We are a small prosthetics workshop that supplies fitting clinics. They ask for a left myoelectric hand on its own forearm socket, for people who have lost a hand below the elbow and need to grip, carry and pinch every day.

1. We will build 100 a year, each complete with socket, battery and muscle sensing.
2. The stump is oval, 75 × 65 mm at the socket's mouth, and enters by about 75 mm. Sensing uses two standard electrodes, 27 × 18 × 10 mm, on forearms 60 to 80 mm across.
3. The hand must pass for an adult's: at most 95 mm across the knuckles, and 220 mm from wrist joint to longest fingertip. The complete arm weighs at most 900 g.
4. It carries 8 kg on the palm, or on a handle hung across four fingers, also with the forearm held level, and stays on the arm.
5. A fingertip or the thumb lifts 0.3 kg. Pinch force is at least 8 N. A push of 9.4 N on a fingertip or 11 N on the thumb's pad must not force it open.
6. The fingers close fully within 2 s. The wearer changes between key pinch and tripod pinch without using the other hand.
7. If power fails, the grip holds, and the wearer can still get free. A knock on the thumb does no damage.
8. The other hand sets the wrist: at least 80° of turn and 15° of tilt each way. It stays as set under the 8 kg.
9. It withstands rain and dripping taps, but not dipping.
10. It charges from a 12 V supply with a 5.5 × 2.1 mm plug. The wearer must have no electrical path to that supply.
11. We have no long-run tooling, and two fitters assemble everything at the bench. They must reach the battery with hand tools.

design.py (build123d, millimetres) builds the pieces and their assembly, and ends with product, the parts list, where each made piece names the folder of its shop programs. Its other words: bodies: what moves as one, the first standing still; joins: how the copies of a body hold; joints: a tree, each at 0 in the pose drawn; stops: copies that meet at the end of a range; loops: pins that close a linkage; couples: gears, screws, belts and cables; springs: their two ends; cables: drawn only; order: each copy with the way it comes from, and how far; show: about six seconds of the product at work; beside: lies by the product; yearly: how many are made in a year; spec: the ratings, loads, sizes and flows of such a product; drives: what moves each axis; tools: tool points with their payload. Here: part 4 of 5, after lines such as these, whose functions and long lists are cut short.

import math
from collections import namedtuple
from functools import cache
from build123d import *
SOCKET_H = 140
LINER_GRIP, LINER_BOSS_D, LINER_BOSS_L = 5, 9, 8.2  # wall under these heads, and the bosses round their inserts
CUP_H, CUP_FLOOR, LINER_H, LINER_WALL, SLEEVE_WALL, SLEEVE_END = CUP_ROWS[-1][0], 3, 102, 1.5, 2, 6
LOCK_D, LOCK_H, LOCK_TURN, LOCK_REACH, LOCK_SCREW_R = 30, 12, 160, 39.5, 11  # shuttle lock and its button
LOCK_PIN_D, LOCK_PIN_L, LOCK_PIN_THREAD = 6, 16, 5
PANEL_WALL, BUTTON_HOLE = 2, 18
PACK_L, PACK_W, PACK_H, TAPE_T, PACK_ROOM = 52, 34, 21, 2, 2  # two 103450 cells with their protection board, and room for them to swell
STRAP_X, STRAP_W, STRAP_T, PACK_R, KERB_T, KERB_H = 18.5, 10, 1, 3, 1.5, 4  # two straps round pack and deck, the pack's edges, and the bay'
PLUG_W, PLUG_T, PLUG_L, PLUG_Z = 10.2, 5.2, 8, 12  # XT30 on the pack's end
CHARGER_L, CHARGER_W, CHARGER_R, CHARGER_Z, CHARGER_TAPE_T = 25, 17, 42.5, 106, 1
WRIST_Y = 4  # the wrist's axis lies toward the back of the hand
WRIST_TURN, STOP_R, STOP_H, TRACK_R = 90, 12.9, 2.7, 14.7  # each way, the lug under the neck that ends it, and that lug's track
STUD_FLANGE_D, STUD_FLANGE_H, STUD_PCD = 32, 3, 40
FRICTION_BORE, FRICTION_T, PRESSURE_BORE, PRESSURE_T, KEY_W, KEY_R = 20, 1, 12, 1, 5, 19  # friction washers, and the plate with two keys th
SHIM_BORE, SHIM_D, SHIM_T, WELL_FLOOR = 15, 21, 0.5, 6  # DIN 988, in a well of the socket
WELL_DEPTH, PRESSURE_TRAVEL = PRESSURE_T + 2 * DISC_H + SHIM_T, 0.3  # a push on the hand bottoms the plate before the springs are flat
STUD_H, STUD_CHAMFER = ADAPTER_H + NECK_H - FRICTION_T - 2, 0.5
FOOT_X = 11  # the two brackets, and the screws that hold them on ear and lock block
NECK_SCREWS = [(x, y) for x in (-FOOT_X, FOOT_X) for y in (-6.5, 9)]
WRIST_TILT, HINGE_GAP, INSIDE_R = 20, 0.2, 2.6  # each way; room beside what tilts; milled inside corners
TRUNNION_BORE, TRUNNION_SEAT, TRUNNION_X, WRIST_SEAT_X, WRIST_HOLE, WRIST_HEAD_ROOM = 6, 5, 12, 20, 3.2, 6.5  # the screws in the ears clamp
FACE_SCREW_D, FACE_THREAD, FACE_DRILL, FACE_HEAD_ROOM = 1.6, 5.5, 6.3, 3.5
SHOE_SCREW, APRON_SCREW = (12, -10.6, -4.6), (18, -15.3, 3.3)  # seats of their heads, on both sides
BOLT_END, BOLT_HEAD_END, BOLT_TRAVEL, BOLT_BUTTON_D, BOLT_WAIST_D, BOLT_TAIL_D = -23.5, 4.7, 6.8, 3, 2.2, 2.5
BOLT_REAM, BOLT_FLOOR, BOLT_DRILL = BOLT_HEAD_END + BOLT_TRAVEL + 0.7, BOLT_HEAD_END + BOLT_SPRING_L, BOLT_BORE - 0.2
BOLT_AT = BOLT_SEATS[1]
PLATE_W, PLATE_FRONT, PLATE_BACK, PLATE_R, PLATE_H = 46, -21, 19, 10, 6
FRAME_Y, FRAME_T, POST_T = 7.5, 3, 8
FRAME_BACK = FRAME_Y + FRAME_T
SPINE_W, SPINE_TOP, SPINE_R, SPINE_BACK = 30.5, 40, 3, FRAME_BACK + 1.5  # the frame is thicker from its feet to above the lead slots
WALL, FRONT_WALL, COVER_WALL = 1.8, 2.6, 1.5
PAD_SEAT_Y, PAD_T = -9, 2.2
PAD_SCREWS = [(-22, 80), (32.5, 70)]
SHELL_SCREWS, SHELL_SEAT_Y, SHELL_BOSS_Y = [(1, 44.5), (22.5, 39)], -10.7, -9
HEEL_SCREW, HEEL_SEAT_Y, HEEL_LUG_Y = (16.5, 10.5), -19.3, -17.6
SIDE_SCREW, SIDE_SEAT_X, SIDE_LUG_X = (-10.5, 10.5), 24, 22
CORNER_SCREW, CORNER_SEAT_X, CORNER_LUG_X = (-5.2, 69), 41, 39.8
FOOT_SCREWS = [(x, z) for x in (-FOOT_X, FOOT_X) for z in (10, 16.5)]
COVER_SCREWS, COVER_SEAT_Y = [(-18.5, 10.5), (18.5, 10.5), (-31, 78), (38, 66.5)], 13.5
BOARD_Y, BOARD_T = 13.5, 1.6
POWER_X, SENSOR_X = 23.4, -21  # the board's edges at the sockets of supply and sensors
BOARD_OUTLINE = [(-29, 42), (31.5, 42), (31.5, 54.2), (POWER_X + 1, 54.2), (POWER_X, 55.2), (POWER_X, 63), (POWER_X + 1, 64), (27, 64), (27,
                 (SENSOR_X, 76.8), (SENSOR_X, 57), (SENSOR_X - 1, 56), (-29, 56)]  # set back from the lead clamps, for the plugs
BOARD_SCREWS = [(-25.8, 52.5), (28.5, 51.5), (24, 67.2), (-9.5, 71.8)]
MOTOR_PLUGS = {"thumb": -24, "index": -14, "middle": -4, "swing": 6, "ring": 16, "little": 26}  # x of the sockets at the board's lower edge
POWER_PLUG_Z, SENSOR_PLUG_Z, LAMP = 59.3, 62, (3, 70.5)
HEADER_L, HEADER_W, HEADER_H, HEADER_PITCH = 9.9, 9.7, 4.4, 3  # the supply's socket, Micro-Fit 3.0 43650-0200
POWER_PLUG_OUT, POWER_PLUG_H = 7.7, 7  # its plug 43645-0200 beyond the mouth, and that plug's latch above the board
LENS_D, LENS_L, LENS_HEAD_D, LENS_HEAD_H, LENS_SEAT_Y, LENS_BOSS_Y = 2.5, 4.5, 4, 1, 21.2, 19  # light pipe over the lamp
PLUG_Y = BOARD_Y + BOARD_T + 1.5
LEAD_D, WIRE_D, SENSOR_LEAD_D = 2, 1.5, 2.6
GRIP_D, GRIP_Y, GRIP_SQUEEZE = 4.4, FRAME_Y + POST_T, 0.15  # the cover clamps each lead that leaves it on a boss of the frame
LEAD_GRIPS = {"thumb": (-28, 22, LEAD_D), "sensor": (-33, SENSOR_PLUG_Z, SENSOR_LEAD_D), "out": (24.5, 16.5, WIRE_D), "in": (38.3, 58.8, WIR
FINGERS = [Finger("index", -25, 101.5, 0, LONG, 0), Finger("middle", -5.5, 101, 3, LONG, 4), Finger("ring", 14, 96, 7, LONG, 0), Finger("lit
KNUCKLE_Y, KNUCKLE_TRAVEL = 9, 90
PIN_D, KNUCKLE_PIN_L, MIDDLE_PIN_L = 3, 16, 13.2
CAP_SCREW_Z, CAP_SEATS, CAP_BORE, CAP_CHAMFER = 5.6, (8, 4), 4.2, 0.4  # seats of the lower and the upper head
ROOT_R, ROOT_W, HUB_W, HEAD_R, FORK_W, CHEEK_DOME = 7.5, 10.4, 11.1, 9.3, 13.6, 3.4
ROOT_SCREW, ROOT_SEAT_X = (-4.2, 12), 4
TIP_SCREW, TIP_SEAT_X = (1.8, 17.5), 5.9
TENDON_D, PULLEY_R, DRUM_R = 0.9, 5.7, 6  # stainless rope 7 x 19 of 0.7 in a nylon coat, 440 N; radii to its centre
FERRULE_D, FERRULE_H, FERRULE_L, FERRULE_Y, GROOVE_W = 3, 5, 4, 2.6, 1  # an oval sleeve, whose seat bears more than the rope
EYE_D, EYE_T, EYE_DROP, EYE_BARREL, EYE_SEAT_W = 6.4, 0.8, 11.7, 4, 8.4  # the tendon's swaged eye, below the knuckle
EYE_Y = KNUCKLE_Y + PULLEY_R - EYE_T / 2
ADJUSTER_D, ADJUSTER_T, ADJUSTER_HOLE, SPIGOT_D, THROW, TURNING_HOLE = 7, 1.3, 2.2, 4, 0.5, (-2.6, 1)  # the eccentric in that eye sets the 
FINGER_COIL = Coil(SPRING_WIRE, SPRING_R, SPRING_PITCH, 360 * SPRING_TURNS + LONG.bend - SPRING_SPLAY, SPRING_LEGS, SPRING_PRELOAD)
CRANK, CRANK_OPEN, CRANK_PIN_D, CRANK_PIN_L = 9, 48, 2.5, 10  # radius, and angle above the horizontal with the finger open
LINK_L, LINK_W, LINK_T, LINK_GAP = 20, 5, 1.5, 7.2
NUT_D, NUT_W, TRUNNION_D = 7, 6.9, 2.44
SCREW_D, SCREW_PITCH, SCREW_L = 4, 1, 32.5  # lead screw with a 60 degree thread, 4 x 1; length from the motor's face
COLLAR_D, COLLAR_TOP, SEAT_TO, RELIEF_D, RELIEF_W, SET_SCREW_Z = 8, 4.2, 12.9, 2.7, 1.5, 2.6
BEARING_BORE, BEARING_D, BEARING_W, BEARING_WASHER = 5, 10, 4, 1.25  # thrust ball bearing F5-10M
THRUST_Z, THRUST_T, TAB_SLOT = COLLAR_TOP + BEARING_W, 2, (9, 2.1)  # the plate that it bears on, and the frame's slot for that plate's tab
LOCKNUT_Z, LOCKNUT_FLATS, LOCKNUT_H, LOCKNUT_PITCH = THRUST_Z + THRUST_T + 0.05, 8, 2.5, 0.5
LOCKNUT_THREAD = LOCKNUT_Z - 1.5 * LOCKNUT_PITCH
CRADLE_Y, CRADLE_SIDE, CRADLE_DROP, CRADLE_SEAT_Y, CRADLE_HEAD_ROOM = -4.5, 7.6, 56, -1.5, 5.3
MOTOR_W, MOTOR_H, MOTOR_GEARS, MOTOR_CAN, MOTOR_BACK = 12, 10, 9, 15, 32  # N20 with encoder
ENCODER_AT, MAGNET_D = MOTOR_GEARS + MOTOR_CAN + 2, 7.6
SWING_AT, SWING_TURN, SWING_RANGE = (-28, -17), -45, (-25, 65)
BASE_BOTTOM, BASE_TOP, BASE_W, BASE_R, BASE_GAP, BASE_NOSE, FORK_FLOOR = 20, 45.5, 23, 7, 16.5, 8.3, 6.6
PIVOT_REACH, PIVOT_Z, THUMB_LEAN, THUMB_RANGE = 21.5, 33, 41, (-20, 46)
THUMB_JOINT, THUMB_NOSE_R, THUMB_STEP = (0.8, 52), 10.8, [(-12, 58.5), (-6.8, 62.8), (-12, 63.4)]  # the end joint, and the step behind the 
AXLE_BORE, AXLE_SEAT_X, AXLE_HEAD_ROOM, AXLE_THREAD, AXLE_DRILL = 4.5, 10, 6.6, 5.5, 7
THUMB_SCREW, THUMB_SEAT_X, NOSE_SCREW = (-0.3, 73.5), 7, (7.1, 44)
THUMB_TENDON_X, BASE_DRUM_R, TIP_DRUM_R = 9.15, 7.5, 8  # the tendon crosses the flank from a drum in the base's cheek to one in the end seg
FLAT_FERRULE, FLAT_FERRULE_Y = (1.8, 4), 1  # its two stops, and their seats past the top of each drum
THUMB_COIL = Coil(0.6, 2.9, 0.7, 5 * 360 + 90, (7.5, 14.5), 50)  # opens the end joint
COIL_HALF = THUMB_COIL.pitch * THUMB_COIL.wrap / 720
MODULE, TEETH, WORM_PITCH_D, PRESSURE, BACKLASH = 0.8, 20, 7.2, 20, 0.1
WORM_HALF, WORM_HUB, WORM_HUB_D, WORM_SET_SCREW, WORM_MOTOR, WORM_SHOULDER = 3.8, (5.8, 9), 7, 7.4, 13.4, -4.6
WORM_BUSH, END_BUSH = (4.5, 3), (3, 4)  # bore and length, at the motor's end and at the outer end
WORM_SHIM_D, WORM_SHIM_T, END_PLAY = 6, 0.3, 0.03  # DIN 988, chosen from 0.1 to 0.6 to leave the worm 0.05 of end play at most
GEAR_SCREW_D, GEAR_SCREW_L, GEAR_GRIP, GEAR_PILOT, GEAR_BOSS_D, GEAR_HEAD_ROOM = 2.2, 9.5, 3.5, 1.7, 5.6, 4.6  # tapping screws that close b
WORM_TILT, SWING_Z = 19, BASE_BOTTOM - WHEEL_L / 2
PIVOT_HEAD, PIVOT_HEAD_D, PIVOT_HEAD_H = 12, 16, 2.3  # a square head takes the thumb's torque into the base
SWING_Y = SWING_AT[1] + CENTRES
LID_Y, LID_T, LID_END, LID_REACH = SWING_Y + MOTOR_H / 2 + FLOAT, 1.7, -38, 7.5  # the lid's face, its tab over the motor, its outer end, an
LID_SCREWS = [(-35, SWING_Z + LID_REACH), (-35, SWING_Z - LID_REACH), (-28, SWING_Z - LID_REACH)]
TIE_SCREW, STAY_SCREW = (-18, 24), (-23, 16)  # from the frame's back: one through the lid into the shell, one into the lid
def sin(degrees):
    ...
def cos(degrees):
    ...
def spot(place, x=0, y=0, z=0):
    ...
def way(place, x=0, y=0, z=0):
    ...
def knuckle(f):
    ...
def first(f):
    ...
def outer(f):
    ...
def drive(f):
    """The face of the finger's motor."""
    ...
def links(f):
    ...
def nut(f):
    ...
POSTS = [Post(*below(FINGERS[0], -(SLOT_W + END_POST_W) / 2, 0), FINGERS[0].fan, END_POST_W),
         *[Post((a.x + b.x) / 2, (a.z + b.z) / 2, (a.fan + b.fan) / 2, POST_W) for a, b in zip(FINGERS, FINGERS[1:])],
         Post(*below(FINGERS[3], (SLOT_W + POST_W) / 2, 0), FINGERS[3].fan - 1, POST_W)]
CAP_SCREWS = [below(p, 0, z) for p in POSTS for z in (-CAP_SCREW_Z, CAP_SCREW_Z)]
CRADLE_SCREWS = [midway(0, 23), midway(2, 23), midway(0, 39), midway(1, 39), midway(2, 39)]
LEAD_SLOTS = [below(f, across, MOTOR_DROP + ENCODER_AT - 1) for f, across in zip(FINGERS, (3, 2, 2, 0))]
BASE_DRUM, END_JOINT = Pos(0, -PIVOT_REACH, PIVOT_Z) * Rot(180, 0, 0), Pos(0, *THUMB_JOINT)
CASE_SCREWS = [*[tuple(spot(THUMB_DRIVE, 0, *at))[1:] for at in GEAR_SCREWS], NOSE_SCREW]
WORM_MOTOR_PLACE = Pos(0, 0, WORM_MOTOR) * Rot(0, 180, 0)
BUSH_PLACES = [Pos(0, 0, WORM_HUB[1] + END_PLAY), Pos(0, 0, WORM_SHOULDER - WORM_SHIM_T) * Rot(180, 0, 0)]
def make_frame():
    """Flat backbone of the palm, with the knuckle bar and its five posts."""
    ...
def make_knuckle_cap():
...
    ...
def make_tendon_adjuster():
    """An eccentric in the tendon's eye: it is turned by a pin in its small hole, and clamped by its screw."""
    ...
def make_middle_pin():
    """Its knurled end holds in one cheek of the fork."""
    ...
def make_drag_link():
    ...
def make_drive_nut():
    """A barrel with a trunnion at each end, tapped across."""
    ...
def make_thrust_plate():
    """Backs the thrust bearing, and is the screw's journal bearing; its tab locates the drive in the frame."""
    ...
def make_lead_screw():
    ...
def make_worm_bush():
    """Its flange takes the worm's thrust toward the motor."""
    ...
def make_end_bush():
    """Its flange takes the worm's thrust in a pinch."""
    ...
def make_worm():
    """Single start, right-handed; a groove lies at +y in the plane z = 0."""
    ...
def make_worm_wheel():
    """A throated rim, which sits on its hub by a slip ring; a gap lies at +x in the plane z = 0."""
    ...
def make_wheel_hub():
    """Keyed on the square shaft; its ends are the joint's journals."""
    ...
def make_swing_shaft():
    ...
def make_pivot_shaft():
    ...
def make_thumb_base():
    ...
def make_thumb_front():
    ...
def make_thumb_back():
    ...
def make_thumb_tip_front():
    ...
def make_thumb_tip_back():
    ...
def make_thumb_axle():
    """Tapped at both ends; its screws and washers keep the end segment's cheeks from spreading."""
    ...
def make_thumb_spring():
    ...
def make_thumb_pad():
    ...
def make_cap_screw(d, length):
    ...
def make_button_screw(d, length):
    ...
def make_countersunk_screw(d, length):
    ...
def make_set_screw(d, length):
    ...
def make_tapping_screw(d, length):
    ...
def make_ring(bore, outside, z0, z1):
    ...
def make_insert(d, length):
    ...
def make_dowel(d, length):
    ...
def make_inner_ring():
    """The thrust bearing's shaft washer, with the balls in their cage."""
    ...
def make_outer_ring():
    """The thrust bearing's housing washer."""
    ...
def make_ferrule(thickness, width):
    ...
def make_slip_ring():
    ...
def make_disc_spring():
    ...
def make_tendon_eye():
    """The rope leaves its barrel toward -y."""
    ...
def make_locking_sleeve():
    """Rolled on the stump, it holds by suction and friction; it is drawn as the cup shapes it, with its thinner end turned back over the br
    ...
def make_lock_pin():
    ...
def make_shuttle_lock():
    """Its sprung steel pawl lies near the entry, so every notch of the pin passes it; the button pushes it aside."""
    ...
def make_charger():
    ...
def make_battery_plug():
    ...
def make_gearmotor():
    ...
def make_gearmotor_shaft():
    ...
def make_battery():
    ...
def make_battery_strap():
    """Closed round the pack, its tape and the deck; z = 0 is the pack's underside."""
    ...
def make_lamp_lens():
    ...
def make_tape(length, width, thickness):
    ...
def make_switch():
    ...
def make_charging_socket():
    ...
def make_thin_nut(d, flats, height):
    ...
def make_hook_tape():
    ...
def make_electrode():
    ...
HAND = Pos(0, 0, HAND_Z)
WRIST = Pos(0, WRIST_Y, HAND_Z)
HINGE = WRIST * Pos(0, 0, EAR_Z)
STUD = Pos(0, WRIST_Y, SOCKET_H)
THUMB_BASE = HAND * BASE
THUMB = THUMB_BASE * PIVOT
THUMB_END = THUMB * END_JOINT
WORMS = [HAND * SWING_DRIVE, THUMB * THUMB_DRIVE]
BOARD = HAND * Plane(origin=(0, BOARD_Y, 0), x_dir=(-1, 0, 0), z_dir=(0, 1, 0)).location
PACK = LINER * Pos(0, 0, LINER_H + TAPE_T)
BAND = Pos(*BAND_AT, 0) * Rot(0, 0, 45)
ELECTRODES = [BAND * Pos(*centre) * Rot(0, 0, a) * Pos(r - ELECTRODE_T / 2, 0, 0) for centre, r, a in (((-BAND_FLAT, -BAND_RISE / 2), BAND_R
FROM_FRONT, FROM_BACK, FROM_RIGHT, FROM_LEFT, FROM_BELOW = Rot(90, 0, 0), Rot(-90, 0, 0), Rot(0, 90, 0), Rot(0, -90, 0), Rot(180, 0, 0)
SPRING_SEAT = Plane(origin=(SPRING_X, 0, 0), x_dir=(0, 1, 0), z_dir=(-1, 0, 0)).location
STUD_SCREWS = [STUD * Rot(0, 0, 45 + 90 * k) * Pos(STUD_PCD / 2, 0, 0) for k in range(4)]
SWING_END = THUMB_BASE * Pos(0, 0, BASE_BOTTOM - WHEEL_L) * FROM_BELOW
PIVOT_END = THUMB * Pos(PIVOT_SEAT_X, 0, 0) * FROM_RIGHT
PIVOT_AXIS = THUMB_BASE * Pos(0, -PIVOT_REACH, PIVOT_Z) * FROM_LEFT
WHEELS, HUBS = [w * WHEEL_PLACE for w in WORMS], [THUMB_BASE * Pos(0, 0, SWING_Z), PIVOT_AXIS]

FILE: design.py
EYES = [HAND * knuckle(f) * Pos(0, EYE_Y - KNUCKLE_Y, -EYE_DROP) * FROM_BACK for f in FINGERS]
BOLT = HINGE * Pos(0, *BOLT_AT) * FROM_RIGHT
AXLE_ENDS = [THUMB_END * side * Pos(0, 0, AXLE_SEAT_X) for side in (FROM_RIGHT, FROM_LEFT)]
THUMB_SPRING = THUMB_END * Plane(origin=(-COIL_HALF, 0, 0), x_dir=(0, 0, -1), z_dir=(1, 0, 0)).location
THUMB_DRUMS = [(THUMB_BASE * BASE_DRUM, BASE_DRUM_R), (THUMB_END, TIP_DRUM_R)]
WASHER_T = 0.5


def on_palm(places, y, side):
    return [HAND * Pos(x, y, z) * side for x, z in places]


def post(p):
    return HAND * Pos(p.x, FRAME_Y, p.z) * Rot(0, p.fan, 0)


def spring_seat(f):
    return HAND * first(f) * Pos(0, 0, f.size.first) * SPRING_SEAT


if __name__ == "__main__":
    knuckle_cap, first_long, outer_long, tip_long = make_knuckle_cap(), make_first_phalanx(), make_outer_phalanx(), make_fingertip()
    spring, pulley, link, drive_nut, lead_screw = make_return_spring(), make_tendon_pulley(), make_drag_link(), make_drive_nut(), make_lead_screw()
    worm, wheel, motor, motor_shaft, electrode = make_worm(), make_worm_wheel(), make_gearmotor(), make_gearmotor_shaft(), make_electrode()
    inner_ring, outer_ring, thrust_plate, thrust_nut = make_inner_ring(), make_outer_ring(), make_thrust_plate(), make_thin_nut(BEARING_BORE, LOCKNUT_FLATS, LOCKNUT_H)
    worm_bush, end_bush, wheel_hub, slip_ring = make_worm_bush(), make_end_bush(), make_wheel_hub(), make_slip_ring()
    knuckle_pin, middle_pin, crank_pin = make_dowel(PIN_D, KNUCKLE_PIN_L), make_middle_pin(), make_dowel(CRANK_PIN_D, CRANK_PIN_L)
    ferrule, tendon_eye, adjuster, washer = make_ferrule(FERRULE_D, FERRULE_H), make_tendon_eye(), make_tendon_adjuster(), make_ring(3.2, 7, 0, WASHER_T)
    bracket, friction_washer, disc_spring = make_wrist_bracket(), make_ring(FRICTION_BORE, STUD_FLANGE_D, 0, FRICTION_T), make_disc_spring()
    insert_2, insert_25, insert_3 = make_insert(2, 3), make_insert(2.5, 4), make_insert(3, 5)
    cap_16x6, cap_2x6, cap_2x8, cap_2x12, cap_25x12, cap_3x12, cap_3x16 = (make_cap_screw(*size) for size in ((FACE_SCREW_D, 6), (2, 6), (2, 8), (2, 12), (2.5, 12), (3, 12), (3, 16)))
    button_25x5, button_25x6, button_25x12, button_3x6, button_3x10 = (make_button_screw(*size) for size in ((2.5, 5), (2.5, 6), (2.5, 12), (3, 6), (3, 10)))
    sunk_2x5, sunk_2x6, sunk_2x8, sunk_3x8, sunk_3x10 = (make_countersunk_screw(*size) for size in ((2, 5), (2, 6), (2, 8), (3, 8), (3, 10)))
    set_2x25, set_2x3 = make_set_screw(2, 2.5), make_set_screw(2, 3)
    tapping_screw, gear_screw = make_tapping_screw(1.7, 5), make_tapping_screw(GEAR_SCREW_D, GEAR_SCREW_L)
    strap, worm_shim = make_battery_strap(), make_ring(END_BUSH[0], WORM_SHIM_D, 0, WORM_SHIM_T)
    pivot_sleeve, flat_ferrule, axle_washer = make_pivot_sleeve(), make_ferrule(*FLAT_FERRULE), make_ring(2.7, 6, 0, WASHER_T)
    long_fingers, little = FINGERS[:3], FINGERS[3]

    assembly = Compound(children=[
        Location() * make_socket(),  # Socket-1
        LINER * make_socket_liner(),  # Socket liner-1
        LINER * make_locking_sleeve(),  # Locking sleeve-1
        LINER * Pos(0, 0, CUP_H) * make_lock_pin(),  # Lock pin-1
        LINER * LOCK * make_shuttle_lock(),  # Shuttle lock-1
        *[LINER * LOCK * Pos(0, y, -CUP_FLOOR) * FROM_BELOW * sunk_3x8 for y in (-LOCK_SCREW_R, LOCK_SCREW_R)],  # Lock screw
        LINER * Pos(0, 0, LINER_H) * make_tape(PACK_L, PACK_W, TAPE_T),  # Battery tape-1
        PACK * make_battery(),  # Battery-1
        *[PACK * Pos(x, 0, 0) * strap for x in (-STRAP_X, STRAP_X)],  # Battery strap
        PACK * Pos((PACK_L + PLUG_T) / 2, -PLUG_L / 2, PLUG_Z) * make_battery_plug(),  # Battery plug-1
        CHARGER * make_tape(CHARGER_W, CHARGER_L, CHARGER_TAPE_T),  # Charger tape-1
        CHARGER * Pos(0, 0, CHARGER_TAPE_T) * make_charger(),  # Charger-1
        SWITCH * make_switch(),  # Power switch-1
        JACK * make_charging_socket(),  # Charging socket-1
        JACK * Pos(0, 0, -PANEL_WALL - 4) * make_thin_nut(8, 13, 4),  # Socket nut-1
        BOOT * make_button_boot(),  # Button boot-1
        *[liner_screw(s) * button_3x10 for s in (-1, 1)],  # Liner screw
        *[liner_screw(s) * Pos(0, 0, -LINER_GRIP) * insert_3 for s in (-1, 1)],  # Liner insert
        Pos(0, 0, SOCKET_H) * make_wrist_adapter(),  # Wrist adapter-1
        STUD * Pos(0, 0, FRICTION_T) * make_wrist_stud(),  # Wrist stud-1
        *[STUD * Pos(0, 0, z) * friction_washer for z in (0, FRICTION_T + STUD_FLANGE_H)],  # Friction washer
        STUD * Pos(0, 0, -PRESSURE_T) * make_pressure_plate(),  # Pressure plate-1
        *[at * disc_spring for at in (STUD * Pos(0, 0, SHIM_T - WELL_DEPTH), STUD * Pos(0, 0, -PRESSURE_T) * FROM_BELOW)],  # Disc spring
        STUD * Pos(0, 0, -WELL_DEPTH) * make_ring(SHIM_BORE, SHIM_D, 0, SHIM_T),  # Spring shim-1
        *[at * Pos(0, 0, -WELL_FLOOR) * FROM_BELOW * cap_3x12 for at in STUD_SCREWS],  # Adapter screw
        *[at * FROM_BELOW * insert_3 for at in STUD_SCREWS],  # Adapter insert
        HINGE * make_wrist_neck(),  # Wrist neck-1
        HINGE * make_neck_shoe(),  # Neck shoe-1
        HINGE * make_wrist_ear(),  # Wrist ear-1
        HINGE * make_lock_block(),  # Lock block-1
        HINGE * make_wrist_apron(),  # Wrist apron-1
        *[HINGE * Pos(s * x, y, z) * FROM_FRONT * cap_16x6 for x, y, z in (SHOE_SCREW, APRON_SCREW) for s in (-1, 1)],  # Neck face screw
        *[HINGE * side * Pos(0, 0, TRUNNION_X) * pivot_sleeve for side in (FROM_RIGHT, FROM_LEFT)],  # Pivot sleeve
        *[HINGE * side * Pos(0, 0, WRIST_SEAT_X) * cap_3x16 for side in (FROM_RIGHT, FROM_LEFT)],  # Wrist screw
        BOLT * make_lock_bolt(),  # Lock bolt-1
        BOLT * Pos(0, 0, BOLT_HEAD_END) * make_bolt_spring(),  # Bolt spring-1
        *[WRIST * Pos(x, y, PLATE_H) * sunk_3x10 for x, y in NECK_SCREWS],  # Neck screw
        HAND * make_wrist_plate(),  # Wrist plate-1
        *[HAND * Pos(x, 0, 0) * bracket for x in (-FOOT_X, FOOT_X)],  # Wrist bracket
        HAND * make_frame(),  # Frame-1
        *[at * button_3x10 for at in on_palm(FOOT_SCREWS, SPINE_BACK, FROM_BACK)],  # Foot screw

        post(POSTS[0]) * make_end_cap(),  # End cap-1
        *[post(p) * knuckle_cap for p in POSTS[1:]],  # Knuckle cap
        *[at * cap_2x8 for at in on_palm(CAP_SCREWS[::2], FRAME_Y - CAP_SEATS[1], FROM_FRONT)],  # Cap screw
        *[at * cap_2x12 for at in on_palm(CAP_SCREWS[1::2], FRAME_Y - CAP_SEATS[0], FROM_FRONT)],  # Long cap screw
        *[at * tendon_eye for at in EYES],  # Tendon eye
        *[at * Pos(0, 0, EYE_T) * adjuster for at in EYES],  # Tendon adjuster
        *[at * Pos(THROW, 0, EYE_T + ADJUSTER_T) * sunk_2x8 for at in EYES],  # Tendon screw
        HAND * make_drive_cradle(),  # Drive cradle-1
        *[at * cap_25x12 for at in on_palm(CRADLE_SCREWS, CRADLE_SEAT_Y, FROM_FRONT)],  # Cradle screw
        HAND * make_palm_shell(),  # Palm shell-1
        *[at * button_25x6 for at in on_palm(SHELL_SCREWS, SHELL_SEAT_Y, FROM_FRONT)],  # Shell screw
        *[at * insert_25 for at in on_palm(SHELL_SCREWS, SHELL_BOSS_Y, FROM_FRONT) + on_palm([HEEL_SCREW], HEEL_LUG_Y, FROM_FRONT)],  # Shell insert
        on_palm([HEEL_SCREW], HEEL_SEAT_Y, FROM_FRONT)[0] * button_25x6,  # Heel screw-1
        HAND * Pos(SIDE_SEAT_X, *SIDE_SCREW) * FROM_RIGHT * sunk_2x5,  # Side screw-1
        HAND * Pos(SIDE_LUG_X, *SIDE_SCREW) * FROM_RIGHT * insert_2,  # Side insert-1
        HAND * Pos(CORNER_SEAT_X, *CORNER_SCREW) * FROM_RIGHT * tapping_screw,  # Corner screw-1
        HAND * make_palm_pad(),  # Palm pad-1
        *[at * sunk_2x6 for at in on_palm(PAD_SCREWS, PAD_SEAT_Y - PAD_T, FROM_FRONT)],  # Pad screw
        *[at * insert_2 for at in on_palm(PAD_SCREWS, PAD_SEAT_Y + WALL, FROM_FRONT)],  # Pad insert
        HAND * make_swing_lid(),  # Swing lid-1
        *[at * gear_screw for at in on_palm(LID_SCREWS, LID_Y + GEAR_GRIP, FROM_BACK)],  # Lid screw
        *[at * insert_25 for at in on_palm([TIE_SCREW], LID_Y, FROM_BACK) + on_palm([STAY_SCREW], FRAME_Y, FROM_BACK)],  # Tie insert
        on_palm([TIE_SCREW], FRAME_BACK, FROM_BACK)[0] * make_button_screw(2.5, 16),  # Tie screw-1
        on_palm([STAY_SCREW], FRAME_BACK, FROM_BACK)[0] * make_button_screw(2.5, 8),  # Stay screw-1
        BOARD * make_control_board(),  # Control board-1
        *[at * cap_2x6 for at in on_palm(BOARD_SCREWS, BOARD_Y + BOARD_T, FROM_BACK)],  # Board screw
        HAND * make_back_cover(),  # Back cover-1
        on_palm([LAMP], LENS_SEAT_Y, FROM_BACK)[0] * make_lamp_lens(),  # Lamp lens-1
        *[at * button_25x6 for at in on_palm(COVER_SCREWS, COVER_SEAT_Y, FROM_BACK)],  # Cover screw
        *[HAND * first(f) * first_long for f in long_fingers],  # First phalanx
        HAND * first(little) * make_short_first_phalanx(),  # Short first phalanx-1
        HAND * first(little) * Pos(ROOT_SEAT_X, *ROOT_SCREW) * FROM_RIGHT * tapping_screw,  # Root screw-1
        *[HAND * outer(f) * outer_long for f in long_fingers],  # Outer phalanx
        HAND * outer(little) * make_short_outer_phalanx(),  # Short outer phalanx-1
        *[HAND * outer(f) * tip_long for f in long_fingers],  # Fingertip
        HAND * outer(little) * make_short_fingertip(),  # Short fingertip-1
        *[HAND * outer(f) * Pos(TIP_SEAT_X, *TIP_SCREW) * FROM_RIGHT * tapping_screw for f in FINGERS],  # Tip screw
        *[HAND * outer(f) * Pos(0, FERRULE_Y, DRUM_R) * FROM_BACK * ferrule for f in FINGERS],  # Tendon ferrule
        *[HAND * knuckle(f) * Pos(-KNUCKLE_PIN_L / 2, 0, 0) * FROM_RIGHT * knuckle_pin for f in FINGERS],  # Knuckle pin
        *[HAND * knuckle(f) * FROM_RIGHT * pulley for f in FINGERS],  # Tendon pulley
        *[HAND * first(f) * Pos(-MIDDLE_PIN_L / 2, 0, f.size.first) * FROM_RIGHT * middle_pin for f in FINGERS],  # Middle pin
        *[spring_seat(f) * spring for f in FINGERS],  # Return spring
        *[HAND * links(f) * Pos(-CRANK_PIN_L / 2, 0, 0) * FROM_RIGHT * crank_pin for f in FINGERS],  # Crank pin
        *[HAND * links(f) * Pos(x, 0, 0) * FROM_RIGHT * link for f in FINGERS for x in (-LINK_GAP / 2 - LINK_T, LINK_GAP / 2)],  # Drag link
        *[HAND * nut(f) * FROM_RIGHT * drive_nut for f in FINGERS],  # Drive nut
        *[HAND * drive(f) * lead_screw for f in FINGERS],  # Lead screw
        *[HAND * drive(f) * Pos(0, COLLAR_D / 2, SET_SCREW_Z) * FROM_BACK * set_2x3 for f in FINGERS],  # Collar screw
        *[HAND * drive(f) * motor for f in FINGERS],  # Finger motor
        *[HAND * drive(f) * motor_shaft for f in FINGERS],  # Finger motor shaft
        *[HAND * drive(f) * Pos(0, 0, COLLAR_TOP) * inner_ring for f in FINGERS],  # Bearing inner ring
        *[HAND * drive(f) * Pos(0, 0, COLLAR_TOP) * outer_ring for f in FINGERS],  # Bearing outer ring
        *[HAND * drive(f) * Pos(0, 0, THRUST_Z) * thrust_plate for f in FINGERS],  # Thrust plate
        *[HAND * drive(f) * Pos(0, 0, LOCKNUT_Z) * thrust_nut for f in FINGERS],  # Thrust nut
        *[w * BUSH_PLACES[0] * worm_bush for w in WORMS],  # Worm bush
        *[w * BUSH_PLACES[1] * end_bush for w in WORMS],  # End bush
        *[w * worm for w in WORMS],  # Worm
        *[w * Pos(0, 0, WORM_SHOULDER - WORM_SHIM_T) * worm_shim for w in WORMS],  # Worm shim
        *[w * Pos(0, WORM_HUB_D / 2, WORM_SET_SCREW) * FROM_BACK * set_2x25 for w in WORMS],  # Worm screw
        *[at * wheel for at in WHEELS],  # Worm wheel
        *[at * slip_ring for at in WHEELS],  # Slip ring
        *[at * wheel_hub for at in HUBS],  # Wheel hub
        *[w * WORM_MOTOR_PLACE * motor for w in WORMS],  # Thumb motor
        *[w * WORM_MOTOR_PLACE * motor_shaft for w in WORMS],  # Thumb motor shaft
        THUMB_BASE * make_thumb_base(),  # Thumb base-1
        THUMB_BASE * Pos(0, 0, BASE_TOP) * make_swing_shaft(),  # Swing shaft-1
        PIVOT_AXIS * Pos(0, 0, BASE_W / 2 - PIVOT_HEAD_H) * make_pivot_shaft(),  # Pivot shaft-1
        *[at * washer for at in (SWING_END, PIVOT_END)],  # Shaft washer
        *[at * Pos(0, 0, WASHER_T) * button_3x6 for at in (SWING_END, PIVOT_END)],  # Shaft screw
        THUMB * make_thumb_front(),  # Thumb front-1
        THUMB * make_thumb_back(),  # Thumb back-1
        *[THUMB * Pos(-GEAR_GRIP, *at) * FROM_LEFT * gear_screw for at in CASE_SCREWS],  # Gear screw
        THUMB * make_thumb_tip_front(),  # Thumb tip front-1
        THUMB * make_thumb_tip_back(),  # Thumb tip back-1
        THUMB * make_thumb_pad(),  # Thumb pad-1
        THUMB * Pos(THUMB_SEAT_X, *THUMB_SCREW) * FROM_RIGHT * button_25x12,  # Thumb screw-1
        THUMB * Pos(0, *THUMB_SCREW) * FROM_RIGHT * insert_25,  # Thumb insert-1
        THUMB_END * FROM_RIGHT * make_thumb_axle(),  # Thumb axle-1
        *[at * axle_washer for at in AXLE_ENDS],  # Axle washer
        *[at * Pos(0, 0, WASHER_T) * button_25x5 for at in AXLE_ENDS],  # Axle screw
        THUMB_SPRING * make_thumb_spring(),  # Thumb spring-1
        *[at * Plane(origin=(THUMB_TENDON_X, -FLAT_FERRULE_Y, r), x_dir=(0, 0, 1), z_dir=(0, -1, 0)).location * flat_ferrule for at, r in THUMB_DRUMS],  # Thumb ferrule
        BAND * make_sensor_band(),  # Sensor band-1
        BAND * make_hook_tape(),  # Hook tape-1
        *[at * electrode for at in ELECTRODES],  # Electrode
    ])


# ---- Product

def xyz(v):
    return [round(c, 4) for c in v]


def copies(name, *numbers):
    return [f"{name}-{k}" for k in numbers]


def made(name, material, finish, **more):
    return {name: {"folder": name.lower().replace(" ", "_"), "material": material, "finish": finish, **more}}


def thread(male, d, pitch, start, end):
    return {"male": male, "d": d, "pitch": pitch, "from": list(start), "to": list(end)}


def hinge(name, on, moves, place, axis=(1, 0, 0), **more):
    return {"name": name, "type": "hinge", "on": on, "moves": moves, "at": xyz(place.position), "axis": xyz(way(place, *axis)), **more}


def put(names, place=Location(), toward=(0, 0, 1), travel=20):
    return {"put": [names] if isinstance(names, str) else names, "from": xyz(way(place, *toward)), "travel": travel}


def via(body, place, at, toward):
    return [body, xyz(spot(place, *at)), xyz(way(place, *toward))]


def backward(points):
    return [[body, at, [-c for c in toward]] for body, at, toward in points[::-1]]


def finger_pieces(k):
    """Copies of the first phalanx, the outer phalanx and the tip of finger k."""
    return [f"{name}-{k}" if k < 4 else f"Short {name.lower()}-1" for name in ("First phalanx", "Outer phalanx", "Fingertip")]


BLACK, WHITE, PALE, GREY, DARK_STEEL, BLACK_PAINT = "#26282e plastic", "#eeeeea plastic", "#c9cacd plastic", "#c4c6c4 rubber", "blackened steel", "#26282e paint"
FINGER_MOTOR = "micro metal gear motor N20 high power, 6 V, 75:1, 410 rpm, 0.127 N m and 1.6 A at stall, encoder"
THUMB_MOTOR = "micro metal gear motor N20 high power, 6 V, 150:1, 210 rpm, 0.235 N m and 1.6 A at stall, encoder"
THRUST_BEARING = "miniature thrust ball bearing F5-10M, 5 x 10 x 4, static rating 830 N"
X, Y, Z, MINUS_X, MINUS_Y, MINUS_Z = (1, 0, 0), (0, 1, 0), (0, 0, 1), (-1, 0, 0), (0, -1, 0), (0, 0, -1)
CARRY_KG, HOOK_REACH = 8, 20  # the hand's rated load, on the palm or on a handle that hangs on the four first phalanges
TENDON_RATIO, THUMB_RATIO = PULLEY_R / DRUM_R, BASE_DRUM_R / TIP_DRUM_R

pieces = {
    **made("Socket", "PA12", "#2b2d3a plastic"), **made("Socket liner", "PA12", BLACK), **made("Wrist adapter", "PA12", WHITE),
    **made("Wrist neck", "aluminium 7075-T6", "black anodised aluminium"), **made("Wrist ear", "aluminium 6061-T6", "aluminium"), **made("Lock block", "aluminium 6061-T6", BLACK_PAINT),
    **made("Neck shoe", "PA12", PALE), **made("Wrist apron", "PA12", PALE), **made("Pivot sleeve", "phosphor bronze", "bronze"),
    **made("Lock bolt", "stainless steel 303", "steel"), **made("Bolt spring", "stainless steel 304", "steel"),
    **made("Wrist stud", "aluminium 6061-T6", "black anodised aluminium"), **made("Pressure plate", "stainless steel 304", "steel"),
    **made("Wrist plate", "PA12", BLACK), **made("Wrist bracket", "aluminium 6061-T6", "aluminium"),
    **made("Frame", "aluminium 7075-T6", "anodised aluminium"), **made("Knuckle cap", "aluminium 6061-T6", "aluminium"), **made("End cap", "aluminium 6061-T6", "aluminium"),
    **made("Drive cradle", "PA12", BLACK), **made("Palm shell", "PA12", BLACK), **made("Swing lid", "PA12", BLACK), **made("Back cover", "PA12", BLACK),
    **made("Palm pad", "silicone", "#b4b7b6 rubber"), **made("Control board", "FR4", "green"),
    **made("First phalanx", "PA12", BLACK), **made("Short first phalanx", "PA12", BLACK), **made("Outer phalanx", "PA12", BLACK), **made("Short outer phalanx", "PA12", BLACK),
    **made("Fingertip", "silicone", GREY), **made("Short fingertip", "silicone", GREY),
    **made("Return spring", "stainless spring steel 301", "steel", flexible=True), **made("Middle pin", "stainless steel 303", DARK_STEEL),
    **made("Tendon pulley", "aluminium 6061-T6", "aluminium"), **made("Tendon adjuster", "stainless steel 303", "steel"), **made("Drag link", "stainless steel 304", "steel"), **made("Thrust plate", "phosphor bronze", "bronze"),
    **made("Drive nut", "brass C360", "brass", threads=[thread(False, SCREW_D, SCREW_PITCH, (-NUT_D / 2, 0, 0), (NUT_D / 2, 0, 0))]),
    **made("Lead screw", "stainless steel 303", "steel", threads=[thread(True, SCREW_D, SCREW_PITCH, (0, 0, SEAT_TO + RELIEF_W), (0, 0, SCREW_L)), thread(True, BEARING_BORE, LOCKNUT_PITCH, (0, 0, LOCKNUT_THREAD), (0, 0, SEAT_TO))]),
    **made("Worm", "stainless steel 420", "steel"), **made("Worm wheel", "phosphor bronze", "bronze"), **made("Wheel hub", "stainless steel 303", "steel"),
    **made("Worm bush", "phosphor bronze", "bronze"), **made("End bush", "phosphor bronze", "bronze"),
    **made("Swing shaft", "stainless steel 303", "steel"), **made("Pivot shaft", "stainless steel 303", "steel"),
    **made("Thumb base", "PA12", BLACK), **made("Thumb front", "PA12", BLACK), **made("Thumb back", "PA12", BLACK), **made("Thumb pad", "silicone", GREY),
    **made("Thumb tip front", "PA12", BLACK), **made("Thumb tip back", "PA12", BLACK), **made("Thumb axle", "stainless steel 303", "steel"), **made("Thumb spring", "stainless spring steel 301", "steel", flexible=True),
    **made("Sensor band", "fabric", "white fabric"), **made("Button boot", "silicone", "black rubber"),
    "Finger motor": {"bought": FINGER_MOTOR, "material": "steel", "finish": "zinc steel", "grams": 10.5},
    "Finger motor shaft": {"bought": FINGER_MOTOR, "material": "steel", "finish": "steel", "grams": 1.5},
    "Thumb motor": {"bought": THUMB_MOTOR, "material": "steel", "finish": "zinc steel", "grams": 10.5},
    "Thumb motor shaft": {"bought": THUMB_MOTOR, "material": "steel", "finish": "steel", "grams": 1.5},
    "Bearing inner ring": {"bought": THRUST_BEARING, "material": "steel", "finish": "steel", "grams": 0.8},
    "Bearing outer ring": {"bought": THRUST_BEARING, "material": "steel", "finish": "steel", "grams": 0.5},
    "Thrust nut": {"bought": "ISO4035 M5x0.5"},
    "Worm shim": {"bought": "shim ring 3 x 6 x 0.3, steel, DIN 988, thickness chosen at assembly", "material": "steel strip, cold rolled", "finish": "steel", "grams": 0.05},
    "Slip ring": {"bought": "tolerance ring for a 9 shaft in a 10 bore, 5 wide, as a slip clutch of 2 N m", "material": "stainless spring steel", "finish": "steel", "grams": 0.25},
    "Friction washer": {"bought": "friction washer 20 x 32 x 1, resin-bonded fibre, friction 0.3", "material": "phenolic laminate", "finish": "brown plastic", "grams": 0.7},
    "Disc spring": {"bought": "disc spring DIN 2093 C, 20 x 10.2 x 0.5, 254 N", "material": "spring steel 51CrV4", "finish": "phosphated, dark grey", "grams": 0.91, "flexible": True},
    "Spring shim": {"bought": "shim ring 15 x 21 x 0.5, steel, DIN 988", "material": "steel strip, cold rolled", "finish": "steel", "grams": 0.666},
    "Locking sleeve": {"bought": "silicone locking liner for a forearm, size 22, wall 2 tapering to 1.5, with an M6 umbrella, cut to length", "material": "silicone", "finish": "light grey rubber", "grams": 55,
                       "threads": [thread(False, 6, 1, (0, 0, CUP_H), (0, 0, CUP_H - LOCK_PIN_THREAD - 0.5))]},
    "Lock pin": {"bought": "ratchet pin M6 x 16 for a shuttle lock, four notches at 2", "material": "stainless steel", "finish": "steel", "grams": 4.5, "threads": [thread(True, 6, 1, (0, 0, 0), (0, 0, -LOCK_PIN_THREAD))]},
    "Shuttle lock": {"bought": "prosthetic shuttle lock for an arm, 30 x 12, with sprung pawl and release button, 500 N", "material": "acetal", "finish": "black plastic", "grams": 17,
                     "threads": [thread(False, 3, 0.5, (0, y, 0), (0, y, 7)) for y in (-LOCK_SCREW_R, LOCK_SCREW_R)]},
    "Battery": {"bought": "lithium battery pack 2S 103450, 7.4 V 2 Ah, with balancing protection board 8 A, fuse, thermistor and XT30 socket", "material": "cells in shrink sleeve", "finish": "blue plastic", "grams": 76},
    "Battery plug": {"bought": "keyed plug XT30, 15 A", "material": "PA6", "finish": "yellow plastic", "grams": 0.8},
    "Battery tape": {"bought": "double-sided foam tape 52 x 34 x 2", "material": "foam", "finish": "grey rubber", "grams": 1},
    "Battery strap": {"bought": "hook-and-loop strap 10 x 160", "material": "fabric", "finish": "black fabric", "grams": 0.6},
    "Lamp lens": {"bought": "light pipe 2.5 x 4.5 with a head of 4", "material": "PC", "finish": "clear", "grams": 0.04},
    "Charger": {"bought": "charger module for 2S lithium, 8.4 V 0.5 A from 9 to 28 V, with reverse blocking, conformally coated, 25 x 17", "material": "FR4", "finish": "green", "grams": 2.5},
    "Charger tape": {"bought": "double-sided foam tape 25 x 17 x 1", "material": "foam", "finish": "grey rubber", "grams": 0.1},
    "Power switch": {"bought": "rocker switch KCD1, 21 x 15, splash-proof, 2-pole changeover, 6 A, 1500 V between contacts", "material": "PA6", "finish": "black plastic", "grams": 4.5},
    "Charging socket": {"bought": "JACK 5.5x2.1"}, "Socket nut": {"bought": "ISO4035 M8x1"},
    "Hook tape": {"bought": "hook tape 25 wide, cut to 38", "material": "fabric", "finish": "white fabric", "grams": 0.3},
    "Electrode": {"bought": "myoelectric electrode with amplifier, 27 x 18 x 10, 5 to 19 V", "material": "ABS", "finish": "light grey plastic", "grams": 4.4},
    "Tendon eye": {"bought": "swaged eye terminal with a 4 mm hole for 0.9 mm wire rope", "material": "stainless steel", "finish": "steel", "grams": 0.2},
    "Tendon ferrule": {"bought": "oval copper stop ferrule for 0.9 mm wire rope, pressed to 3 x 5", "material": "copper", "finish": "copper", "grams": 0.44},
    "Thumb ferrule": {"bought": "oval copper stop ferrule for 0.9 mm wire rope, pressed to 1.8 x 4", "material": "copper", "finish": "copper", "grams": 0.2},
    "Knuckle pin": {"bought": "ISO2338 3x16"}, "Crank pin": {"bought": "ISO2338 2.5x10"},
    "Heel screw": {"bought": "ISO7380 M2.5x6"}, "Pad screw": {"bought": "ISO10642 M2x6"}, "Shaft washer": {"bought": "ISO7089 M3", "finish": DARK_STEEL},
    "Root screw": {"bought": "TAPPING 1.7x5"}, "Corner screw": {"bought": "TAPPING 1.7x5"}, "Neck face screw": {"bought": "ISO4762 M1.6x6"},
    **{name: {"bought": size, "finish": DARK_STEEL} for name, size in {
        "Liner screw": "ISO7380 M3x10", "Lock screw": "ISO10642 M3x8", "Adapter screw": "ISO4762 M3x12", "Wrist screw": "ISO4762 M3x16", "Neck screw": "ISO10642 M3x10", "Foot screw": "ISO7380 M3x10",
        "Cap screw": "ISO4762 M2x8", "Long cap screw": "ISO4762 M2x12", "Tendon screw": "ISO10642 M2x8", "Cradle screw": "ISO4762 M2.5x12", "Shell screw": "ISO7380 M2.5x6", "Side screw": "ISO10642 M2x5",
        "Lid screw": "TAPPING 2.2x9.5", "Board screw": "ISO4762 M2x6", "Cover screw": "ISO7380 M2.5x6", "Tip screw": "TAPPING 1.7x5", "Collar screw": "ISO4026 M2x3", "Axle screw": "ISO7380 M2.5x5", "Axle washer": "ISO7089 M2.5",
        "Worm screw": "ISO4026 M2x2.5", "Shaft screw": "ISO7380 M3x6", "Thumb screw": "ISO7380 M2.5x12", "Gear screw": "TAPPING 2.2x9.5", "Tie screw": "ISO7380 M2.5x16", "Stay screw": "ISO7380 M2.5x8"}.items()},
    **{name: {"bought": f"INSERT {size}"} for name, size in {
        "Liner insert": "M3x5", "Adapter insert": "M3x5", "Shell insert": "M2.5x4", "Side insert": "M2x3", "Pad insert": "M2x3", "Thumb insert": "M2.5x4", "Tie insert": "M2.5x4"}.items()},
}

four = (1, 2, 3, 4)
cap_screws = copies("Cap screw", *four, 5) + copies("Long cap screw", *four, 5)
bodies = {
    "socket": ["Socket-1"],
    "wrist": ["Wrist stud-1", "Wrist neck-1", "Neck shoe-1", *[c for name in ("Neck face screw", "Pivot sleeve", "Wrist screw") for c in copies(name, 1, 2)]],
    "wrist lock": ["Lock bolt-1"],
    "palm": ["Wrist ear-1", "Lock block-1", "Wrist apron-1", "Bolt spring-1", *copies("Neck face screw", 3, 4),
             "Wrist plate-1", "Frame-1", "End cap-1", "Drive cradle-1", "Palm shell-1", "Heel screw-1", "Side screw-1", "Side insert-1", "Corner screw-1", "Palm pad-1", "Swing lid-1", "Control board-1", "Back cover-1",
             "Lamp lens-1", "Tie screw-1", "Stay screw-1", "Thumb motor-1", "Worm bush-1", "End bush-1", *cap_screws, *copies("Lid screw", 1, 2, 3), *copies("Cradle screw", *four, 5), *copies("Shell insert", 1, 2, 3),
             *[c for name in ("Wrist bracket", "Shell screw", "Pad screw", "Pad insert", "Tie insert") for c in copies(name, 1, 2)],
             *[c for name in ("Neck screw", "Foot screw", "Knuckle cap", "Tendon eye", "Tendon adjuster", "Tendon screw", "Board screw", "Cover screw", "Knuckle pin", "Tendon pulley",
                              "Finger motor", "Bearing outer ring", "Thrust plate") for c in copies(name, *four)]],
    "thumb base": ["Thumb base-1", "Swing shaft-1", "Pivot shaft-1", "Thumb ferrule-1", *[c for name in ("Worm wheel", "Slip ring", "Wheel hub", "Shaft washer", "Shaft screw") for c in copies(name, 1, 2)]],
    "thumb": ["Thumb front-1", "Thumb back-1", "Thumb spring-1", "Thumb motor-2", "Worm bush-2", "End bush-2", *copies("Gear screw", 1, 2, 3)],
    "thumb tip": ["Thumb tip front-1", "Thumb tip back-1", "Thumb pad-1", "Thumb screw-1", "Thumb insert-1", "Thumb axle-1", "Thumb ferrule-2", *copies("Axle washer", 1, 2), *copies("Axle screw", 1, 2)],
    **{name: [f"Worm-{k}", f"Worm screw-{k}", f"Worm shim-{k}", f"Thumb motor shaft-{k}"] for k, name in ((1, "swing worm"), (2, "flexion worm"))},
}
# Set screws, thrust nuts, shaft and axle screws, wrist screws, tendon screws and the lock's pin go in with thread locker. Each wheel is run in on its worm. Worms, bushes, lead screws and thrust bearings are packed with PTFE grease.
joins = [
    *[[insert, host, "press"] for host, inserts in {
        "Socket liner-1": copies("Liner insert", 1, 2), "Wrist adapter-1": copies("Adapter insert", *four),
        "Wrist plate-1": ["Shell insert-3", "Side insert-1"], "Drive cradle-1": copies("Shell insert", 1, 2) + copies("Pad insert", 1, 2),
        "Thumb tip back-1": ["Thumb insert-1"], "Palm shell-1": ["Tie insert-1"], "Swing lid-1": ["Tie insert-2"]}.items() for insert in inserts],
    ["Power switch-1", "Socket-1", "snap"], ["Battery tape-1", "Socket liner-1", "glue"], ["Battery-1", "Battery tape-1", "glue"], ["Battery plug-1", "Battery-1", "press"],
    ["Charger tape-1", "Socket-1", "glue"], ["Charger-1", "Charger tape-1", "glue"], ["Lock pin-1", "Shuttle lock-1", "snap"], ["Palm pad-1", "Palm shell-1", "snap"],
    ["Hook tape-1", "Sensor band-1", "sew"], *[[c, "Sensor band-1", "glue"] for c in copies("Electrode", 1, 2)],
    *[[f"Slip ring-{k}", f"{name}-{k}", "press"] for k in (1, 2) for name in ("Worm wheel", "Wheel hub")],
    ["Button boot-1", "Socket-1", "snap"], ["Lamp lens-1", "Back cover-1", "glue"], *[[c, host, "tie"] for c in copies("Battery strap", 1, 2) for host in ("Battery-1", "Socket liner-1")],
    # Each square is pressed into the base, and bedded in its hub with a retaining compound that can be pressed apart
    *[join for k, shaft in ((1, "Swing shaft-1"), (2, "Pivot shaft-1")) for join in ([shaft, "Thumb base-1", "press"], [shaft, f"Wheel hub-{k}", "glue"])],
]
# Suspension: the sleeve's pin catches in the lock 6.5 before the stump is home, and again every 2; the button frees it. The oval cup takes the wrist's torque, and 3.5 N m of bending at 70 kPa.
# Wrist: two disc springs in series press with 250 N on two friction faces of 13 mean radius: 1.9 N m, where the payload turns it with 1.3. After 0.25 of wear they still give 220 N.
# The hand tilts on its ears while the lock's button is held in. Locked, the bolt's head is held on both sides of the fin, so ear and lock block share the load.
joints = [
    hinge("wrist", "socket", "wrist", WRIST, Z, range=[-WRIST_TURN, WRIST_TURN], holds_by=["Friction washer-1", "Wrist stud-1"]),
    hinge("wrist flexion", "wrist", "palm", HINGE, range=[-WRIST_TILT, WRIST_TILT], after={"wrist lock": BOLT_TRAVEL}, holds_by=["Lock bolt-1", "Wrist neck-1"]),
    {**hinge("wrist lock", "palm", "wrist lock", BOLT, Z, range=[0, BOLT_TRAVEL]), "type": "slide"},
    hinge("thumb swing", "palm", "thumb base", THUMB_BASE * Pos(0, 0, PIVOT_Z), Z, range=list(SWING_RANGE)),
    hinge("thumb flexion", "thumb base", "thumb", THUMB, MINUS_X, range=list(THUMB_RANGE)),
    hinge("thumb end joint", "thumb", "thumb tip", THUMB_END, MINUS_X),
    hinge("swing worm", "palm", "swing worm", WORMS[0], Z),
    hinge("flexion worm", "thumb", "flexion worm", WORMS[1], Z),
]
couples = [
    {"follows": "swing worm", "drive": "thumb swing", "ratio": TEETH, "between": ["Worm-1", "Worm wheel-1"]},
    {"follows": "flexion worm", "drive": "thumb flexion", "ratio": -TEETH, "between": ["Worm-2", "Worm wheel-2"]},
    {"follows": "thumb end joint", "drive": "thumb flexion", "ratio": THUMB_RATIO, "cable": True},
]
# Thumb: 0.059 N m steady and 0.14 N m at the 1 A limit, through 20:1 at 34% with the bushes' friction: 9 N at the pad, with both joints closing, and 120 N on the throated flanks: 540 MPa on one tooth (350 steady).
# At stall the swing mesh opens 0.05 and the flexion mesh 0.1, of 1.5 of engagement. When a ring slips, the housings have 29 MPa at most, and a screw of theirs pulls 53 N.
# With pressed and bonded squares and shimmed worms, each of the thumb's worm joints has 1.1 degrees of play: 0.7 in the mesh and 0.4 along the worm.
# Fingers: 0.032 and 0.076 N m, through the screw at 40%, pull 80 and 190 N. The ratings hold at the crank's shortest arm, 6.2 mm: 9.7 N at an open tip, and 14 N at the longest.
# Standing, a finger bears a pull of 43 N at its open tip (its thrust bearing's static rating), and a push of 130 N on the back of its first phalanx, by its thrust nut. A ferrule's seat bears 550 N.
# A handle with the rated load turns each knuckle with 0.4 N m, which its screw holds without current.
# Speeds are unloaded, at the battery's 7.4 V. The encoders find their zero at low current, and again after a ring has slipped: the fingers on their shut stops, the thumb on its fork and its notch.
drives = [{"joint": joint, "by": [f"Thumb motor-{k}", f"Thumb motor shaft-{k}"], "rated": 0.4, "peak": 0.95, "speed": 75} for k, joint in ((1, "thumb swing"), (2, "thumb flexion"))]
tools = [{"on": "Palm pad-1", "at": xyz(spot(HAND, 5, PAD_SEAT_Y - PAD_T, 65)), "payload_kg": CARRY_KG}, {"on": "Thumb pad-1", "at": xyz(spot(THUMB, 0, 11, 79)), "payload_kg": 0.3}]

springs = [
    {"copy": "Bolt spring-1", "from": ["wrist lock", xyz(spot(BOLT, 0, 0, BOLT_HEAD_END))], "to": ["palm", xyz(spot(BOLT, 0, 0, BOLT_FLOOR))]},
    {"copy": "Thumb spring-1", "from": ["thumb", xyz(spot(THUMB_SPRING, *spring_path(THUMB_COIL) @ 0))], "to": ["thumb tip", xyz(spot(THUMB_SPRING, *spring_path(THUMB_COIL) @ 1))]}]


def on_drum(body, place, r, angle, past=0):
    """A point of the thumb's tendon, on its way round a drum toward its stop."""
    return via(body, place * Rot(angle, 0, 0), (THUMB_TENDON_X, r, past), Z)


CROSSING = -math.degrees(math.asin((BASE_DRUM_R + TIP_DRUM_R) / math.hypot(*THUMB_JOINT)) + math.atan2(*THUMB_JOINT))
base_run, tip_run = ([on_drum("thumb", free, r, CROSSING, -3), on_drum(body, at, r, 50), on_drum(body, at, r, 90), on_drum(body, at, r, 90, FLAT_FERRULE_Y + FERRULE_L)]
                     for body, free, (at, r) in zip(("thumb base", "thumb tip"), (THUMB * Rot(180, 0, 0), THUMB_END), THUMB_DRUMS))
tendons = [{"d": TENDON_D, "finish": WHITE, "through": backward(base_run) + tip_run}]
loops, hooks, motor_leads, finger_groups = [], [], [], []

for k, f in enumerate(FINGERS, 1):
    first_copy, outer_copy, tip_copy = finger_pieces(k)
    first_body, outer_body, link_body, nut_body, screw_body = (f"{f.name} {part}" for part in ("first", "outer", "links", "nut", "screw"))
    link_copies, at_knuckle, at_first, at_outer, at_drive = copies("Drag link", 2 * k - 1, 2 * k), HAND * knuckle(f), HAND * first(f), HAND * outer(f), HAND * drive(f)
    rings = [f"Bearing inner ring-{k}", f"Bearing outer ring-{k}"]
    travel = [-f.bent, KNUCKLE_TRAVEL - f.bent]
    bodies |= {first_body: [first_copy, f"Middle pin-{k}", f"Return spring-{k}"], outer_body: [outer_copy, tip_copy, f"Tip screw-{k}", f"Tendon ferrule-{k}"], link_body: [*link_copies, f"Crank pin-{k}"],
               nut_body: [f"Drive nut-{k}"], screw_body: [f"Lead screw-{k}", f"Collar screw-{k}", f"Finger motor shaft-{k}", rings[0], f"Thrust nut-{k}"]}
    joins += [[f"Middle pin-{k}", first_copy, "press"], *[[f"Crank pin-{k}", c, "press"] for c in link_copies]]
    joints += [
        hinge(f"{f.name} knuckle", "palm", first_body, at_knuckle, range=travel),
        hinge(f"{f.name} middle joint", first_body, outer_body, at_outer),
        hinge(f"{f.name} crank pin", first_body, link_body, HAND * links(f)),
        {**hinge(nut_body, "palm", nut_body, HAND * nut(f), Z), "type": "slide"},
        hinge(screw_body, "palm", screw_body, at_drive, Z)]
    loops.append({"between": [link_body, nut_body], "at": xyz((HAND * nut(f)).position), "axis": xyz(way(at_knuckle, *X))})
    couples += [
        {"follows": f"{f.name} middle joint", "drive": f"{f.name} knuckle", "ratio": TENDON_RATIO, "cable": True},
        {"follows": screw_body, "drive": nut_body, "ratio": -360 / SCREW_PITCH, "between": [f"Lead screw-{k}", f"Drive nut-{k}"]}]
    drives.append({"joint": f"{f.name} knuckle", "by": [f"Finger motor-{k}", f"Finger motor shaft-{k}"], "rated": 0.49, "peak": 1.17, "speed": 60})
    hooks.append({"on": first_copy, "at": xyz(spot(at_first, 0, -HEAD_R + 0.6, HOOK_REACH)), "payload_kg": CARRY_KG / len(FINGERS)})
    tools.append({"on": tip_copy, "at": xyz(spot(at_outer, 0, -7, f.size.outer - 8)), "payload_kg": 0.3})
    springs.append({"copy": f"Return spring-{k}", "from": [first_body, xyz(spot(spring_seat(f), *spring_path(FINGER_COIL) @ 0))], "to": [outer_body, xyz(spot(spring_seat(f), *spring_path(FINGER_COIL) @ 1))]})
    lean = math.degrees(math.asin((PULLEY_R + DRUM_R) / f.size.first))
    slant = (0, -sin(lean), cos(lean))
    tendons.append({"d": TENDON_D, "finish": "steel", "through": [
        via("palm", at_knuckle, (0, PULLEY_R, EYE_D / 2 + 1.5 - EYE_DROP), Z), via("palm", at_knuckle, (0, PULLEY_R, -0.8), Z),
        via(first_body, at_first, (0, PULLEY_R * cos(lean), PULLEY_R * sin(lean)), slant), via(first_body, at_first, (0, -DRUM_R * cos(lean), f.size.first - DRUM_R * sin(lean)), slant),
        via(outer_body, at_outer, (0, -DRUM_R * sin(5), DRUM_R * cos(5)), (0, cos(5), sin(5))), via(outer_body, at_outer, (0, FERRULE_Y + FERRULE_L, DRUM_R), Y)]})
    x, z = LEAD_SLOTS[k - 1]
    motor_leads.append({"d": LEAD_D, "cores": 6, "finish": "black rubber", "through": [
        via("palm", HAND, (x, FRAME_Y, z - 1), Y), via("palm", HAND, ((x + MOTOR_PLUGS[f.name]) / 2, PLUG_Y - 0.8, z + 6.5), (0.15 * (MOTOR_PLUGS[f.name] - x), 0.35, 1)),
        via("palm", HAND, (MOTOR_PLUGS[f.name], PLUG_Y, BOARD_OUTLINE[0][1] + 1), Z)]})
    finger_groups += [
        {"group": f"{f.name} drive", "steps": [
            {"put": [f"Lead screw-{k}"]}, put(rings, at_drive, Z, 30), put(f"Thrust plate-{k}", at_drive, Z, 28), put(f"Thrust nut-{k}", at_drive, Z, 26), put(f"Drive nut-{k}", at_drive, Z, 25),
            put([f"Finger motor-{k}", f"Finger motor shaft-{k}"], at_drive, MINUS_Z, 15), put(f"Collar screw-{k}", at_drive, Y, 8)]},
        {"group": f"{f.name} end", "steps": [
            {"put": [outer_copy]}, put(f"Tendon ferrule-{k}", at_outer, Y, 10), put(f"Return spring-{k}", at_outer, X, 10), put(tip_copy, at_outer, Z, 45), put(f"Tip screw-{k}", at_outer, X, 10)]},
        {"group": f.name, "steps": [
            {"put": [first_copy]}, put(f"@{f.name} end", at_first, Z, 30), put(f"Middle pin-{k}", at_first, MINUS_X, 16), put(f"Tendon pulley-{k}", at_first, Y, 16), put(f"Knuckle pin-{k}", at_first, MINUS_X, 18),
            put(f"Crank pin-{k}", at_first, X, 14), put(link_copies[0], at_first, MINUS_X, 8), put(f"@{f.name} drive", at_first, X, 20), put(link_copies[1], at_first, X, 8)]}]

bodies["little first"].append("Root screw-1")


def gripped(name, along, toward, aside=0):
    """A point of a lead's way, that far along x from the middle of its clamp."""
    x, z, d = LEAD_GRIPS[name]
    return via("palm", HAND, (x + along, GRIP_Y + (1 - GRIP_SQUEEZE) * d / 2, z + aside), toward)


def power_way(side):
    """One of the two supply wires: up the wrist stud, out of the back cover in a service loop, and in to the board."""
    s = side * (WIRE_D / 2 + 0.1)
    contact = BOARD_Y + BOARD_T + HEADER_H / 2, POWER_PLUG_Z - side * HEADER_PITCH / 2
    return [via("socket", STUD, (s, 0, -WELL_FLOOR), Z), via("palm", STUD, (s, 0, STUD_H), Z),
            via("palm", HAND, (1 + s, WRIST_Y + 0.5, 7), (0.1, 0.2, 1)), via("palm", HAND, (3 + s, 11, 15.5 - s / 2), (0.4, 1, 0.5)), via("palm", HAND, (13, 15.8, 17 - s), (1, 0.1, 0)), gripped("out", -2.5, X, -s), gripped("out", 4, X, -s),
            via("palm", HAND, (37 + s, 18.5, 27), (0.45, 0.1, 1)), via("palm", HAND, (42, 18.5 + s, 41), (0.35, 0, 1)), via("palm", HAND, (46 - s, 17, 51.5), Z),
            gripped("in", 2.5, MINUS_X, -s), gripped("in", -2, MINUS_X, -s), *[via("palm", HAND, (POWER_X + out, *contact), MINUS_X) for out in (POWER_PLUG_OUT, -0.5)]]


def terminal(throw, pole):
    """The end of a wire, which comes down beside the pack's wall to a tag of the switch: throw 0 for the pack, 1 for the hand and -1 for the charger; pole -1 is plus."""
    return [via("socket", SWITCH, (7 * throw + 1.2 * (pole + 1), -10, -14.5), Y), via("socket", SWITCH, (7 * throw, 3.2 * pole, -14.5), (-0.5 * (pole + 1), 1, 0))]


def in_socket(at, toward):
    return via("socket", PACK, at, toward)


# Supply: the 2S pack gives 7.4 V and up to 8 A, behind its fuse and protection. Its keyed plug has a loop of 140 mm, so it is reached with the liner drawn out.
# The rocker (6 A) is the stop. It throws both poles of the pack either to the hand or to the charger module, so hand and electrodes have no path to the charging socket, and that socket is never live.
# Two straps hold the pack, and a wall parts it from the tags. Against dripping water, the button has a boot, the lamp a bonded lens, and board and charger a conformal coat; every tag is sleeved with heat-shrink tube.
# 7.4 V, 6 A: red and black wires of 0.5 mm2 through the wrist stud, power socket J7 (Micro-Fit 3.0, keyed and latched, 8.5 A), fuse F1 (6.3 A), six bridges of four MOSFETs (30 V, 12 A), each with its gate driver; behind the 50 mA resetting fuse F2 it also feeds the electrodes by J8.
# The controller reads a shunt under each bridge, holds the motor to 1 A by its pulse width (index and middle to 0.5 A in a tripod pinch), and ends a stall after 0.5 s; if it hangs, its watchdog resets it, the drivers' inputs fall low, and the motors brake.
# The controller reads the pack by a divider: under 7 V the lamp blinks, and under 6.6 V it only opens the hand.
# 3.3 V, 0.1 A: regulator U8, for the controller, the lamp and the six encoders.
# Index, middle, ring, little, swing and flexion motors, each with its encoder: one six-core lead to J1 to J6. Screws and worms lock themselves, so there are no brakes.
# Two electrodes: four-core sensor lead to J8, two analogue inputs.
PLUG_TAIL, POLES = (PACK_L + PLUG_T) / 2, ((-1, "#b3221c rubber"), (1, "black rubber"))
leads = [
    {"d": LEAD_D, "cores": 6, "finish": "black rubber", "through": [  # swing motor
        via("palm", HAND, (SWING_AT[0] + WORM_MOTOR + ENCODER_AT + 0.5, SWING_Y - 3, SWING_Z + MOTOR_W / 2), Z), via("palm", HAND, (6, -8.5, 26.5), MINUS_X), via("palm", HAND, (-1.5, -5, 23.2), (-0.3, 1, -0.3)),
        via("palm", HAND, (-2, 3, 19.5), (0, 1, -0.4)), via("palm", HAND, (-1.5, 9, 18), (0, 1, 0.15)), via("palm", HAND, (0.5, PLUG_Y + 1.5, 27), (0.25, 0.2, 1)), via("palm", HAND, (MOTOR_PLUGS["swing"], PLUG_Y, BOARD_OUTLINE[0][1] + 1), Z)]},
